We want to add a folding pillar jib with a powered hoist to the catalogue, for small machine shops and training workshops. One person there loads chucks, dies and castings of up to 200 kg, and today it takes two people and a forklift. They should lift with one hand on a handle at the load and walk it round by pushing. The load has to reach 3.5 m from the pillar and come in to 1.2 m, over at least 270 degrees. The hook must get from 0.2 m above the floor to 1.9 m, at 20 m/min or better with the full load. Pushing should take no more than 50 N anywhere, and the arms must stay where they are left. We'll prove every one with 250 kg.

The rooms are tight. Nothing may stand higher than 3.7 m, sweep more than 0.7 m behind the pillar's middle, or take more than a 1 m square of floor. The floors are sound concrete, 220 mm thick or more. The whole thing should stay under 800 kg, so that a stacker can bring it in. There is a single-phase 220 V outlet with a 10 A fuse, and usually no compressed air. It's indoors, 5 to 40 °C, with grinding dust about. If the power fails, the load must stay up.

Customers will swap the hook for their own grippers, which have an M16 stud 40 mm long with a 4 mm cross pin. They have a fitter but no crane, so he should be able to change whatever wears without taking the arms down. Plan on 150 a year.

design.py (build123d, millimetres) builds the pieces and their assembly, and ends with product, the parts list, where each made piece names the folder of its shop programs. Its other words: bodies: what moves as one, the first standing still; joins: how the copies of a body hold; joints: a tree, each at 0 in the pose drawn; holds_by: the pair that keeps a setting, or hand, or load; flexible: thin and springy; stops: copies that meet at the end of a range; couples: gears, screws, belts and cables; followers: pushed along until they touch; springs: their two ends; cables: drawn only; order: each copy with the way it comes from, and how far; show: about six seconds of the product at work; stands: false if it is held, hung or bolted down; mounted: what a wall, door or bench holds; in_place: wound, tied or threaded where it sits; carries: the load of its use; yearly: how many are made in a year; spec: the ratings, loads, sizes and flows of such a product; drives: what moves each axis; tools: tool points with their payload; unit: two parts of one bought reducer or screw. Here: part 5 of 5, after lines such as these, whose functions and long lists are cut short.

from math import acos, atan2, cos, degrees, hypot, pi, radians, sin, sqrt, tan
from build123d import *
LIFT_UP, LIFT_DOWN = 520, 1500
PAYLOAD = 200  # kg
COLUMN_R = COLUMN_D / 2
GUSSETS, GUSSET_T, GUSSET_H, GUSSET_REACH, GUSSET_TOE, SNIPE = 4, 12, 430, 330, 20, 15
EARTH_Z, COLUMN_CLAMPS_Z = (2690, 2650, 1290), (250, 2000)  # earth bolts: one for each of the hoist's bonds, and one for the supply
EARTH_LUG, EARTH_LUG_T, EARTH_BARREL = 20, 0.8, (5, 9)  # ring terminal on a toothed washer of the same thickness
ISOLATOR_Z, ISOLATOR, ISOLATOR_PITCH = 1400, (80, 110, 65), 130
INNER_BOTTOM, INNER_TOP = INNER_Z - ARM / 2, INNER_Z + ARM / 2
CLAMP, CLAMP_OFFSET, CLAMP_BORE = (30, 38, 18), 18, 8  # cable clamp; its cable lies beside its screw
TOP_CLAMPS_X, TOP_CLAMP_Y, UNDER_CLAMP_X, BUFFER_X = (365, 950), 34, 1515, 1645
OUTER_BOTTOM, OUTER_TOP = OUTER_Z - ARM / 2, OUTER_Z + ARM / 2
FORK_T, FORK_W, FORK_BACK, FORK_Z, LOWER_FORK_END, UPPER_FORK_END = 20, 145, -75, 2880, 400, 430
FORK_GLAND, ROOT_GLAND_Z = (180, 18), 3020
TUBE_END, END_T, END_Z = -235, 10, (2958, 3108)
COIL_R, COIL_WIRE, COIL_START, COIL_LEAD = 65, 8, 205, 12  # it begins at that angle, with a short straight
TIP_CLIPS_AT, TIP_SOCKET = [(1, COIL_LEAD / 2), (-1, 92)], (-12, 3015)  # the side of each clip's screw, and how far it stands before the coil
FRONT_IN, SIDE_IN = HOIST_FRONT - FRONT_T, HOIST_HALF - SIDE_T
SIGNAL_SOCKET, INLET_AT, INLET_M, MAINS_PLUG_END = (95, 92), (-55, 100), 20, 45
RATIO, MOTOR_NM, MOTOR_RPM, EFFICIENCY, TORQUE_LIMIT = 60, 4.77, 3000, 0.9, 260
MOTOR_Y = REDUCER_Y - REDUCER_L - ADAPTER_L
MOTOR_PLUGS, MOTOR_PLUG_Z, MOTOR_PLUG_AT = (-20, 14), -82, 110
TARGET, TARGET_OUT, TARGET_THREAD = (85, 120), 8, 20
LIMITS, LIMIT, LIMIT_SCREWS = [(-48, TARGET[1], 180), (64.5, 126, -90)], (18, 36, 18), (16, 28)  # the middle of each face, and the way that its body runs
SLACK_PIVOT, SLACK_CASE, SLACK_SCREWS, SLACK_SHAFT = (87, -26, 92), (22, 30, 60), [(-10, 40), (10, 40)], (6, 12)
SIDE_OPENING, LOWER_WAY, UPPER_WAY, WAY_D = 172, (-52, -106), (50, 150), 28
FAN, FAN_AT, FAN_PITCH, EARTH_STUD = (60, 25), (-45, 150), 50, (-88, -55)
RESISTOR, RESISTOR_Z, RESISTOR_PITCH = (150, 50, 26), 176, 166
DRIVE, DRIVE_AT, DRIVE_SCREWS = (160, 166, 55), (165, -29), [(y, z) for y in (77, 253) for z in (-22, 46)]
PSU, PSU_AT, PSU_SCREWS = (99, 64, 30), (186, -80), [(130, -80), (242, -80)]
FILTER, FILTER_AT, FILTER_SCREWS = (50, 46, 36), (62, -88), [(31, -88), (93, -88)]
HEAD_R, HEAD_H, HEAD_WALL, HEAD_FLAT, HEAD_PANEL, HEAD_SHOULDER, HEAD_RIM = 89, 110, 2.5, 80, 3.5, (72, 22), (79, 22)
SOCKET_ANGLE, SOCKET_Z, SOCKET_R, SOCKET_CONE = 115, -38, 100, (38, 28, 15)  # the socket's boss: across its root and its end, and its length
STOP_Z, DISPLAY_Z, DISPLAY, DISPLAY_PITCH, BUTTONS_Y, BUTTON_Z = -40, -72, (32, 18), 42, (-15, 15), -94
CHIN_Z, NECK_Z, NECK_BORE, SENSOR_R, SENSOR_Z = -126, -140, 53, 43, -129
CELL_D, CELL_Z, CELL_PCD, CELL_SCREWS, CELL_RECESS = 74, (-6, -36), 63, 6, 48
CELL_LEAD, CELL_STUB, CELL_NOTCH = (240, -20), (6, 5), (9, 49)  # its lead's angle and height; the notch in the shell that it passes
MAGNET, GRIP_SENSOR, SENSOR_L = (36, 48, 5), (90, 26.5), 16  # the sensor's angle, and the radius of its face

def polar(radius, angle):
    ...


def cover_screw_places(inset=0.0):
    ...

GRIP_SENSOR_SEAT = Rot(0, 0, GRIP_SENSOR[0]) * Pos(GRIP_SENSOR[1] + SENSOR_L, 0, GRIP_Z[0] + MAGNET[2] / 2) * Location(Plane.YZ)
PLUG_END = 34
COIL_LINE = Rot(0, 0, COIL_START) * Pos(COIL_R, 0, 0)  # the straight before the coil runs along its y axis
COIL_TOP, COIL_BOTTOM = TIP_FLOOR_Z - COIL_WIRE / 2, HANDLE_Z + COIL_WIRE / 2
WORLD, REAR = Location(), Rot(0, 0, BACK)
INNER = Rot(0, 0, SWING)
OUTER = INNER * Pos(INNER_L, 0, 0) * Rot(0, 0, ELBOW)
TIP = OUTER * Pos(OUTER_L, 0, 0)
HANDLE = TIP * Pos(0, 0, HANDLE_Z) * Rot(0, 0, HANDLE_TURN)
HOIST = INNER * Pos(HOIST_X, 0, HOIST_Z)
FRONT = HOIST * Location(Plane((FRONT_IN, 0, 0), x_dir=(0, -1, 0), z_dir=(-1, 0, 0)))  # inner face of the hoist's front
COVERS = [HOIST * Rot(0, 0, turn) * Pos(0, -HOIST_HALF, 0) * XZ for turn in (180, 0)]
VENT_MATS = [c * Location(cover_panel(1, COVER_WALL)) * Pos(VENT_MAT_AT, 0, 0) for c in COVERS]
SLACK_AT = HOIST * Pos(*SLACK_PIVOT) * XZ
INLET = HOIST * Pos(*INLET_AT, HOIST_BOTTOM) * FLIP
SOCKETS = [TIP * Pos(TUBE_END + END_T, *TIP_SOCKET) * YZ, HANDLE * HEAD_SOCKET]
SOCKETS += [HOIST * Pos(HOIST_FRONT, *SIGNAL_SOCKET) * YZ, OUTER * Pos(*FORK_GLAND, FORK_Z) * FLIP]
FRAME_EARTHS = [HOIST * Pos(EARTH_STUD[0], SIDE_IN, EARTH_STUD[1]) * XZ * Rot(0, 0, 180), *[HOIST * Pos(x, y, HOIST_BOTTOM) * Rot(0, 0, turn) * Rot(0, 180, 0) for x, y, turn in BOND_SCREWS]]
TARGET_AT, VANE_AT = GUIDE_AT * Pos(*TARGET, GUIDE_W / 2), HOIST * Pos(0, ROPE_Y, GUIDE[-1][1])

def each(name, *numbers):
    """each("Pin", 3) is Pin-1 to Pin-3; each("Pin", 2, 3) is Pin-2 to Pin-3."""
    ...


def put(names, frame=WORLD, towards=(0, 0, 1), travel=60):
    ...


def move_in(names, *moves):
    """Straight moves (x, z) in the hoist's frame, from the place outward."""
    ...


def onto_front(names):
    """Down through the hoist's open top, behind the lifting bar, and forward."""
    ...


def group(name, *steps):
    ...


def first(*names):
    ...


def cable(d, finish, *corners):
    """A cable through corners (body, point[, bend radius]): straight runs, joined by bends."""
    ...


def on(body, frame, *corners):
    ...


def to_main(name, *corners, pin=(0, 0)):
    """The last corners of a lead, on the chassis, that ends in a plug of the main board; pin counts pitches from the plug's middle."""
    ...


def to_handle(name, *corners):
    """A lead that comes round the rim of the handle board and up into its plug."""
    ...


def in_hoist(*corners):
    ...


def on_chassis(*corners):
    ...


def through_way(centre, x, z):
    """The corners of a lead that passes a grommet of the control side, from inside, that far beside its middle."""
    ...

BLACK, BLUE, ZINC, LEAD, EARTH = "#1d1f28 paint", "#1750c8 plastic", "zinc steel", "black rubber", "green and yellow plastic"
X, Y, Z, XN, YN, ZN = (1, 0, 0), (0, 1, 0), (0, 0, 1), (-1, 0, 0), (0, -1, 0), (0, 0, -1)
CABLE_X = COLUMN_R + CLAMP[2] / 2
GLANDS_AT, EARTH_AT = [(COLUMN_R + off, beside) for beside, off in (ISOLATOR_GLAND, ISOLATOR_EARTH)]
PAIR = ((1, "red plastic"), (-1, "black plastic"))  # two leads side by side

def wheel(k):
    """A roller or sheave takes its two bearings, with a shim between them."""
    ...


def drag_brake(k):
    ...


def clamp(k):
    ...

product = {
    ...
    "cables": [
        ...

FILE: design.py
        cable(CLAMP_BORE, LEAD, *on("column", REAR, (*GLANDS_AT, ISOLATOR_Z + ISOLATOR[1] / 2), (*GLANDS_AT, 1550, 200), (CABLE_X, CLAMP_OFFSET, 1700, 200), (CABLE_X, CLAMP_OFFSET, 2075, 40), (CABLE_X + 70, -40, 2070, 40)),
              *on("column", INNER, (-320, 20, 1990, 90)), *on("inner arm", INNER, (-440, 100, 2200, 600), (-455, 100, 2790, 150)), *on("inner arm", INLET, (0, 0, 85, 60), (0, 0, MAINS_PLUG_END))),
        # each bond has its own lugs, and hangs in a loop behind the column: it is about 900 long, and needs 690 at the swing's stops
        *[cable(5, LEAD, *on("inner arm", lug, (0, EARTH_LUG, 4), (0, EARTH_LUG + 22, 4), (0, EARTH_LUG + 26, 80, 60)), *on("inner arm", INNER, (x, 70, 2740, 300)), *on("column", INNER, (x + 10, 20, low, 50)),
                *on("column", REAR, (out, -170, 2620, 50), (out, -130, low - 130, 30), (out - 15, -62, low - 130, 30), (COLUMN_R + 4, -55, z, 25), (COLUMN_R + 4, -EARTH_LUG, z)))
          for lug, x, low, out, z in zip(FRAME_EARTHS[:0:-1], (-290, -350), (2580, 2540), (170, 185), EARTH_Z)],
        # the supply's earth core goes to the column, and to the hoist's frame
        cable(3, EARTH, *on("column", REAR, (*EARTH_AT, ISOLATOR_Z - ISOLATOR[1] / 2), (*EARTH_AT, EARTH_Z[2] + 30), (COLUMN_R + 4, -36, EARTH_Z[2]), (COLUMN_R + 4, -EARTH_LUG, EARTH_Z[2]))),
        cable(3, EARTH, *on("inner arm", INLET, (-6, 0, -10), (-6, 0, -25)), *in_hoist((EARTH_STUD[0], SIDE_IN - 4, -95), (EARTH_STUD[0], SIDE_IN - 4, EARTH_STUD[1] - EARTH_LUG))),
        # the signal cable has a plug at the hoist and one under the fork; the lead in the outer arm is drawn in on the bench
        cable(CLAMP_BORE, LEAD, *on("inner arm", SOCKETS[2], (0, 0, PLUG_END), (0, 0, PLUG_END + 25)),
              *on("inner arm", INNER, (-60, 40, 3100, 40), (110, TOP_CLAMP_Y + CLAMP_OFFSET, 3098, 60), (220, TOP_CLAMP_Y + CLAMP_OFFSET, INNER_TOP + 9, 100), (1150, TOP_CLAMP_Y + CLAMP_OFFSET, INNER_TOP + 9, 100),
                  (1260, -72, INNER_TOP + 9, 40), (1330, -72, INNER_BOTTOM - 12, 40), (1420, 0, INNER_BOTTOM - 9, 60), (UNDER_CLAMP_X + 65, 0, INNER_BOTTOM - 9, 35), (1610, 15, 2735, 90)),
              *on("outer arm", OUTER, (*FORK_GLAND, 2735, 90), (*FORK_GLAND, FORK_Z - PLUG_END))),
        cable(CLAMP_BORE, LEAD, *on("outer arm", OUTER, (*FORK_GLAND, FORK_Z + 12), (*FORK_GLAND, ROOT_GLAND_Z), (400, FORK_GLAND[1], ROOT_GLAND_Z, 100), (600, TIP_SOCKET[0], OUTER_BOTTOM + 10, 100)),
              *on("outer arm", TIP, (-500, TIP_SOCKET[0], OUTER_BOTTOM + 10, 100), (-350, *TIP_SOCKET, 100), (TUBE_END, *TIP_SOCKET))),
        cable(COIL_WIRE, LEAD, *on("outer arm", SOCKETS[0], (0, 0, PLUG_END), (0, 0, PLUG_END + 31)), *on("outer arm", TIP, (-150, 50, 2950), (-135, 118, 2965)),
              *on("outer arm", TIP * COIL_LINE, (0, -130, COIL_TOP), (0, -COIL_LEAD, COIL_TOP))),
        cable(COIL_WIRE, LEAD, *on("handle", TIP, (-COIL_R, 0, COIL_BOTTOM), (-COIL_R, -70, COIL_BOTTOM, 40)), *on("handle", SOCKETS[1], (66, 0, PLUG_END - 7, 30), (20, 0, PLUG_END - 7))),
        # inside the hoist: mains, motor, encoder, brake, resistor, then the main board's leads
        cable(6, "grey plastic", *on("inner arm", INLET, (0, 0, -10)), *through_way(LOWER_WAY, -3, -6)[:1], *in_hoist((LOWER_WAY[0] - 3, 176, LOWER_WAY[1] - 6)),
              *on_chassis((40, -10, -50), (40, -30, 30), (55, FILTER_AT[1] + FILTER[1] / 2, 24))),
        cable(6, "grey plastic", *on_chassis((80, -65, 25), (80, -40, 25), (40, -35, 25), (40, -35, -28), (DRIVE_AT[0] - DRIVE[0] / 2, -35, -28))),
        cable(4, "grey plastic", *on_chassis((FILTER_AT[0] + FILTER[0] / 2, -74, 25), (PSU_AT[0] - PSU[0] / 2, -66, 22))),
        cable(3, "red plastic", *to_main("supply", (PSU_AT[0] - PSU[0] / 2, -54, 24), (120, -54, 24), (114, -42, 36))),
        cable(9, "#d86a1c plastic", *in_hoist((MOTOR_PLUGS[0], MOTOR_Y - MOTOR_PLUG_AT + 20, MOTOR_PLUG_Z), (MOTOR_PLUGS[0], -260, MOTOR_PLUG_Z, 60), (LOWER_WAY[0] + 5, -190, LOWER_WAY[1] - 2, 60)),
              *through_way(LOWER_WAY, 5, -2)[1:], *on_chassis((55, -100, -36), (DRIVE_AT[0] - DRIVE[0] / 2, -100, -36))),
        cable(6, "green plastic", *in_hoist((MOTOR_PLUGS[1], MOTOR_Y - MOTOR_PLUG_AT + 20, MOTOR_PLUG_Z), (MOTOR_PLUGS[1], -260, MOTOR_PLUG_Z, 60), (LOWER_WAY[0] + 2, -180, LOWER_WAY[1] + 6.5, 60)),
              *through_way(LOWER_WAY, 2, 6.5)[1:], *on_chassis((55, -75, -18), (DRIVE_AT[0] - DRIVE[0] / 2, -75, -18))),
        cable(4, "grey plastic", *in_hoist((MOTOR_PLUGS[0] - 6, MOTOR_Y - MOTOR_PLUG_AT + 20, MOTOR_PLUG_Z - 6), (-30, -260, -92), (LOWER_WAY[0] - 6, -190, LOWER_WAY[1] + 3)),
              *through_way(LOWER_WAY, -6, 3)[1:], *to_main("brake", (28, -25, -30), (28, -25, 50), (80, -25, 50))),
        cable(5, "grey plastic", *in_hoist((FRONT_IN - 14, RESISTOR[0] / 2, 160), (FRONT_IN - 14, 95, 160)), *through_way(UPPER_WAY, 0, 7), *on_chassis((40, 80, -30), (40, 30, -30), (DRIVE_AT[0] - DRIVE[0] / 2, 30, -30))),
        cable(5, "grey plastic", *on("inner arm", SOCKETS[2], (0, 0, -12), (0, 0, -34)), *in_hoist((UPPER_WAY[0] + 2, 86, 140)), *through_way(UPPER_WAY, 0, -7), *to_main("handle", (130, 90, 50))),
        cable(5, "grey plastic", *to_main("drive", (DRIVE_AT[0] - DRIVE[0] / 2, 5, -16), (48, 5, -16), (48, 5, 44), (90, -5, 44))),
        *[cable(1.5, core, *to_main("fan", (12 + 3 * k, FAN_AT[1] - FAN[0] / 2, FAN_AT[0] + 10), (12 + 3 * k, 108 + k, FAN_AT[0] + 10), (60, 100 + k, -20), (110, 80 + k, 34), pin=(k / 2, 0))) for k, core in PAIR],
        cable(2, "grey plastic", *in_hoist((FRONT_IN - 22, RESISTOR[0] / 2, 154), (FRONT_IN - 22, 92, 154)), *through_way(UPPER_WAY, 7, 3), *to_main("heat", (100, 80, 40))),
        cable(3, "grey plastic", *in_hoist((FRONT_IN - 9, LIMITS[0][0] - LIMIT[1], TARGET[1]), (FRONT_IN - 9, -108, TARGET[1]), (UPPER_WAY[0], -108, UPPER_WAY[1])), *through_way(UPPER_WAY, 0, 0), *to_main("upper", (90, 70, 36))),
        cable(3, "grey plastic", *in_hoist((FRONT_IN - 9, LIMITS[1][0], LIMITS[1][1] - LIMIT[1]), (FRONT_IN - 9, LIMITS[1][0], 77), (64, 68, 77), (58, 72, 147)),
              *through_way(UPPER_WAY, 7, -3), *to_main("lower", (80, 64, 32))),
        *[cable(1.5, core, *on("inner arm", SLACK_AT, (0, k, SLACK_CASE[2]), (0, k, SLACK_CASE[2] + 28)), *in_hoist((66, -114, 130 + k), (UPPER_WAY[0] - 7, -114, UPPER_WAY[1] + k)),
                *through_way(UPPER_WAY, -7, k), *to_main("slack", (70, 50 + k, 30), pin=(0, k / 2))) for k, core in PAIR],
        # inside the handle
        cable(4, "grey plastic", *to_handle("coil", (*polar(SOCKET_R - 12, SOCKET_ANGLE), SOCKET_Z), (*polar(67, SOCKET_ANGLE), SOCKET_Z), (*polar(67, SOCKET_ANGLE), -109))),
        cable(3, "grey plastic", *to_handle("cell", (*polar(CELL_D / 2 + CELL_STUB[1], CELL_LEAD[0]), CELL_LEAD[1]), (*polar(68, CELL_LEAD[0]), CELL_LEAD[1]), (*polar(68, CELL_LEAD[0]), -109))),
        cable(3, "red plastic", *to_handle("stop", (HEAD_FLAT - 26, 0, STOP_Z - 7), (HEAD_FLAT - 26, 0, STOP_Z - 20), (*polar(68, 328), -80), (*polar(67, 328), -108))),
        cable(2, "grey plastic", *to_handle("display", (HEAD_FLAT - 10, 10, DISPLAY_Z), (58, 12, DISPLAY_Z), (*polar(68, 32), -84), (*polar(67, 32), -108))),
        *[cable(1.5, "grey plastic", *to_handle("buttons", (HEAD_FLAT - 14, y, BUTTON_Z), (59, y, BUTTON_Z), (59, y, -108))) for y in BUTTONS_Y],
        cable(2, "grey plastic", *to_handle("hand", (SENSOR_R, 0, SENSOR_Z + SENSOR_L), (SENSOR_R, 0, -105), (32, -32, -112))),
        cable(2, "grey plastic", *on("handle", HANDLE * GRIP_SENSOR_SEAT, (0, 0, 2), (0, 0, 12)), *to_handle("grip", (*polar(53, 82), -110))),
    ],
    "order": [
        # the column is welded and painted, then anchored
        first("Floor plate-1"), put("Column-1"), *[put(f"Gusset-{k + 1}", Rot(0, 0, k * 360 / GUSSETS), (1, 0, 1)) for k in range(GUSSETS)],
        group("column head", first("Column cap-1"), put("Spindle-1")), put("@column head"), put("Stop block-1", REAR, X),
        put(each("Anchor stud", 12)), put(each("Anchor washer", 12)), put(each("Anchor nut", 12)),
        put("Isolator-1", REAR, X), put(each("Isolator screw", 2), REAR, X), put(each("Earth washer", 3), REAR, X), put(each("Earth lug", 3), REAR, X),
        put(each("Earth bolt", 3), REAR, X), *clamp(1), *clamp(2),
        # the inner arm is welded and painted, takes its bearings, and is lowered over the spindle
        group("inner arm", first("Inner tube-1"), put("Swing hub-1", INNER, XN), put("Elbow hub-1", INNER, X), put("Hoist stub-1", INNER, XN), put("Hoist flange-1", INNER, XN), put("Flange rib-1", INNER, XN),
              put("Brace packer-1", INNER, Y), put("Brace packer-2", INNER, YN), put("Post-1", towards=ZN), put("Stop lug-1", INNER, XN),
              put("Brace plate-1", INNER, Y), put("Brace plate-2", INNER, YN), put("Post foot-1", towards=ZN), put("Jack bar-1", towards=ZN),
              put(["Buffer-1", "Buffer-3"], INNER, Y), put(["Buffer-2", "Buffer-4"], INNER, YN), put(each("Grease nipple", 2), INNER, YN), put(each("Relief valve", 3), INNER, Y),
              put("Web seal-1", towards=ZN, travel=140), put(["Swing bearing inner-1", "Swing bearing outer-1"], towards=ZN, travel=80), put("Swing seal-1", towards=ZN),
              put(["Elbow bearing inner-1", "Elbow bearing outer-1"], towards=ZN), put("Elbow seal-1", towards=ZN), put("Seal sleeve-1", towards=ZN),
              put(["Elbow bearing inner-2", "Elbow bearing outer-2"]), put("Elbow seal-2"), *clamp(3), *clamp(4), *clamp(5)),
        put("@inner arm", travel=200), put("Bearing spacer-1", travel=140), *drag_brake(1), put("End plate-1"), put(each("End plate screw", 3)), put(each("Drag nut", 3)), put(each("Drag bolt", 3)),
        put("Hub lid-1"), put(each("Lid screw", 4)),
        group("carriage", first("Carriage plate-1"), put("Carriage web-1"), put(each("Carriage tube", 2)), put("Carriage plate-2"),
              wheel(0), wheel(1), put("@near roller", INNER, XN, 90), put("@far roller", INNER, XN, 90),
              put(each("Roller axle", 2), travel=110), put(each("Large washer", 2), towards=ZN), put(each("Axle nut", 2), towards=ZN)),
        put("@carriage", towards=ZN, travel=120), put(each("Large washer", 7, 8), towards=ZN), put(each("Carriage bolt", 2), towards=ZN, travel=110),
        put(each("Jack nut", 2), INNER, X), put(each("Jack screw", 2), INNER, X),
        # the outer arm is welded and painted, and its fork slides over the hub
        *drag_brake(2),
        group("outer arm", first("Outer tube-1"), put("Root plate-1", OUTER, XN), put(each("Haunch side", 2), towards=ZN), put("Lower fork-1", towards=ZN), put("Haunch floor-1", towards=ZN),
              put(each("Striker", 2), OUTER, XN), put("Upper fork-1"), put("Tube end-1", OUTER, X), put("Packer-1", OUTER, Y), put("Packer-2", OUTER, YN), put("Tip cheek-1", OUTER, Y), put("Tip cheek-2", OUTER, YN),
              put("Tip front-1", OUTER, X), put("Tip floor-1", towards=ZN), put("Socket-4", towards=ZN), put("Gland-1", OUTER, XN), put("Socket-1", OUTER, X, 30), put("Tip plug-1", OUTER, X, 20)),
        put("@outer arm", OUTER, X, 220), put("Elbow pin-1", travel=280), put("Elbow nut-1", towards=ZN), put("Nut cap-1", towards=ZN), put("Keeper-1"), put(each("Keeper bolt", 2)),
        put(each("Drag nut", 4, 6)), put(each("Drag bolt", 4, 6)),
        group("pivot", first("Pivot housing-1"), put("Carrier bush-1", towards=ZN), put("Carrier bush-2"), put("Carrier spindle-1", travel=100), put("Circlip-1", towards=ZN)),
        put("@pivot", travel=100), put(each("Pivot screw", 4)),
        group("carrier", first("Sheave carrier-1"), put(each("Sheave post", 2))), put("@carrier"), put("Large washer-6"), put("Axle nut-6"),
        # the pinion is greased, and meshed so that the carrier stands in line when the arm is straight
        group("pinion", first("Steering pinion-1"), put("Pinion bush-1"), put("Pinion stay-1"), put(each("Pinion screw", 4))), put("@pinion"), put(each("Stay bolt", 2)),
        wheel(2), put("@left sheave", travel=80), put("Shim-6"), put("Large washer-3"), put("Axle nut-3"),
        put(each("Pillar", 2)), put("Rope keeper-1"), put(each("Pillar spacer", 2)), put("Rope keeper-2"), put(each("Pillar screw", 2), travel=80),
        wheel(3), put("@right sheave", travel=80), put("Shim-7"), put("Large washer-4"), put("Axle nut-4"),
        put("Guard tube-1", travel=120), put(each("Guard shim", 2), travel=120), put("Guard stud-1", OUTER, YN, 200), put("Guard nut-1", OUTER, Y), put("Guard nut-2", OUTER, YN),
        wheel(4), put("@tip sheave", travel=200), put(each("Axle shim", 5, 6), travel=120), put(each("Tip spacer", 2), travel=120),
        put("Tip axle-1", OUTER, YN, 200), put("Large washer-5", OUTER, Y), put("Axle nut-5", OUTER, Y),
        put("Tip guide-1", towards=ZN), put(each("Tip guide screw", 2), towards=ZN),
        # the hoist is built and tested on the bench
        group("hoist", first("Hoist front-1"), put("Motor side-1", HOIST, XN), put("Control side-1", HOIST, XN), put("Hoist floor-1", towards=ZN), put(each("Tie bar", 3), HOIST, XN),
              put(each("Cover bracket", 4), HOIST, Y), put(each("Cover bracket", 5, 8), HOIST, YN),
              put("Grommet-1", HOIST, YN), put("Grommet-2", HOIST, Y), put(each("Hanger screw", 2), HOIST, X), put("Nose-1", HOIST, X), put(each("Nose screw", 3), FRONT), put("Socket-3", HOIST, X), put("Mains inlet-1", towards=ZN),
              onto_front(["Slack switch-1", "Slack lever-1"]), onto_front(each("Switch screw", 2)), onto_front(each("Limit sensor", 2)), onto_front(each("Sensor screw", 4)),
              *[put(f"Frame earth {part}-{k}", place) for k, place in enumerate(FRAME_EARTHS, 1) for part in ("washer", "lug", "screw")],
              group("gearmotor", first("Reducer housing-1"), put(["Reducer case-1", "Reducer shaft-1", "Reducer input-1"], HOIST, YN, 180), put(each("Reducer screw", 4), HOIST, Y),
                    put(["Motor case-1", "Motor rotor-1"], HOIST, YN), put(each("Motor screw", 4), HOIST, YN, 30), put("Hub screw-1", towards=ZN, travel=80), put("Key-1")),
              put("@gearmotor", HOIST, YN, 180), put(each("Housing screw", 6), HOIST, YN, 30),
              put("Baffle-1", HOIST, Y, 200), put("Baffle screw-1"), put("Baffle screw-2", HOIST, XN),
              group("winding drum", first("Drum-1"), put("Drive disc-1", HOIST, YN, 80), put(each("Drum screw", 4), HOIST, Y)),
              put("@winding drum", HOIST, Y, 180), put("End washer-1", HOIST, Y), put("Shaft screw-1", HOIST, Y),
              group("guide", first("Rope guide-1"), put("Follower pin-1", towards=ZN), put("Target nut-1", TARGET_AT), put("Target screw-1", TARGET_AT), put("Limit vane-1"), put(each("Vane screw", 2)),
                    put(each("Guide rail", 2), HOIST, Y, 160)),
              move_in(["@guide"], (0, 40), (-240, 0)), put("Grommet-3", HOIST, Y), put(each("Rail washer", 3, 4), HOIST, YN), put(each("Rail screw", 3, 4), HOIST, YN),
              put(each("Rail shim", 2), travel=20), put(each("Rail washer", 2), HOIST, Y), put(each("Rail screw", 2), HOIST, Y),
              put("Braking resistor-1", travel=80), put(each("Resistor screw", 2), FRONT), put("Fan-1", HOIST, Y), put(each("Fan screw", 4), HOIST, Y),
              group("chassis", first("Chassis-1"), put(each("Unit stud", 4), HOIST, X), put([*each("Unit stud", 5, 8), *each("Standoff", 6)], HOIST, XN), put("Window edging-1", HOIST, XN)),
              put("Blanking plate-1", HOIST, Y), put("@chassis", HOIST, Y), put(each("Chassis screw", 2), HOIST, Y), put("Servo drive-1", HOIST, XN), put(each("Unit nut", 4), HOIST, XN, 20),
              put(["Power supply-1", "Mains filter-1"], HOIST, X), put(each("Unit nut", 5, 8), HOIST, X), put("Main board-1", HOIST, X), put(each("Board screw", 6), HOIST, X),
              group("control cover", first("Hoist cover-1"), put("Filter mat-1", VENT_MATS[0], ZN)), put("@control cover", HOIST, Y, 300),
              group("motor cover", first("Hoist cover-2"), put("Filter mat-2", VENT_MATS[1], ZN)), put("@motor cover", HOIST, YN, 300),
              put(each("Cover screw", 2), COVERS[0] * cover_screw_places()[0], travel=20),
              put(each("Cover screw", 3, 4), COVERS[0] * cover_screw_places()[2], travel=20), put(each("Cover screw", 5, 6), COVERS[1] * cover_screw_places()[0], travel=20),
              put(each("Cover screw", 7, 8), COVERS[1] * cover_screw_places()[2], travel=20)),
        # it is slung by its top bar, hooked into the flange, and bolted
        move_in(["@hoist"], (0, 35), (-120, 0)), put(each("Mount washer", 4), HOIST, X, 30), put(each("Mount bolt", 4), HOIST, X, 30),
        put("Mains plug-1", INLET), put("Signal plug-1", SOCKETS[2], travel=20), put("Signal plug-2", SOCKETS[3]),
        # the handle is built on the bench, and hung on the rope
        put(each("Tail clip", 2, 3), towards=ZN), put(each("Tail clip screw", 2, 3), towards=ZN), {"put": ["Coiled cable-1"], "in_place": "threaded"},
        group("handle", first("Load rod-1"), put("Lower spring-1", travel=200),
              group("grip", first("Grip-1"), *[put(name, towards=ZN, travel=160) for name in ("Centring washer-2", "Upper spring-1", "Centring washer-1", "Grip bearing-1")],
                    put("Grip flange-1", towards=ZN), put(each("Flange screw", 3), towards=ZN), put("Ring magnet-1")),
              put("@grip", travel=230), put("Stop ring-1", travel=90), put("Cross pin-1", HANDLE, X),
              group("swivel", first("Swivel base-1"), put("Swivel bush-1", towards=ZN)), put("@swivel"), put(["Swivel bearing outer-1", "Swivel bearing inner-1"]),
              put("Rod washer-1"), put("Rod nut-1"), put("Rod pin-1", HANDLE, X, 40),
              group("head", first("Head shell-1"), put([*each("Board insert", 3), *each("Head insert", 3)], towards=ZN, travel=30), put(each("Head insert", 4, 7), travel=30),
                    put("Socket-2", SOCKETS[1]), put("Socket nut-1", SOCKETS[1], ZN, 25), put(["Stop button-1", "Display-1", *each("Menu button", 2)], HANDLE, X), put(each("Display screw", 2), HANDLE, X),
                    put(["Stop button nut-1", *each("Menu button nut", 2)], HANDLE, XN, 30), put("Handle board-1", towards=ZN), put(each("Board screw", 7, 9), towards=ZN),
                    group("chin", first("Head chin-1"), put("Hand sensor-1", towards=ZN), put("Sensor nut-1"),
                          put("Grip sensor-1", HANDLE * GRIP_SENSOR_SEAT, travel=18), put("Sensor nut-2", HANDLE * GRIP_SENSOR_SEAT, ZN, 15)), put("@chin", towards=ZN)),
              group("clevis", first("Clevis-1"), put("Load cell-1", towards=ZN), put(each("Cell screw", 6)), put("Swivel stem-1", towards=ZN)),
              put("@head", travel=150), put("@clevis", travel=80), put(each("Head screw", 3)), put(each("Chin screw", 3), towards=ZN),
              put(["Hook eye-1", "Hook-1"], towards=ZN), put("Cross pin-2", HANDLE, X),
              put("Rope end-1"), put("Shoulder bolt-1", HANDLE, YN, 70), put("Shoulder washer-1", HANDLE, Y, 20), put("Shoulder nut-1", HANDLE, Y, 20), put("Handle plug-1", SOCKETS[1], travel=20)),
        put("@handle", towards=ZN, travel=200), put("Tail clip-1", TIP, YN, 70), put("Tail clip screw-1"),
        # the rope's plain end is threaded from the tip to the drum, clamped through the hoist's open rear, and wound on
        put("Rope clamp-1", HOIST, XN), put(each("Rope clamp screw", 2), HOIST, XN),
        put("Guard-1", HOIST, XN, 240), put(each("Guard screw", 2)), put(each("Guard screw", 3, 6), HOIST, XN),
    ],
    "show": [
        {"move": {"drum": 800}, "seconds": 1.4},
        {"move": {"drum": -150, "swivel": 90, "elbow": 60}, "seconds": 1.4},
        {"move": {"swing": 110, "elbow": -64}, "seconds": 1.8},
        {"move": {"drum": 700, "swivel": 0}, "seconds": 1},
        {"move": {"drum": 0, "swing": 0, "elbow": 0}, "seconds": 1.6},
    ],
    "spec": {"grams": 680000, "volts": 220, "watts": 1700,
             "loads": [{"on": "Hook-1", "newtons": round(1.25 * PAYLOAD * 9.81), "way": ZN}],
             "work": [{"drive": "drum", "by": "motor", "out": "lift", "travel": LIFT_UP + LIFT_DOWN, "newtons": round(PAYLOAD * 9.81), "rated": round(MOTOR_NM * RATIO * EFFICIENCY * 1000)}],
             "mates": [["Load rod-1", "M16"]]},
}
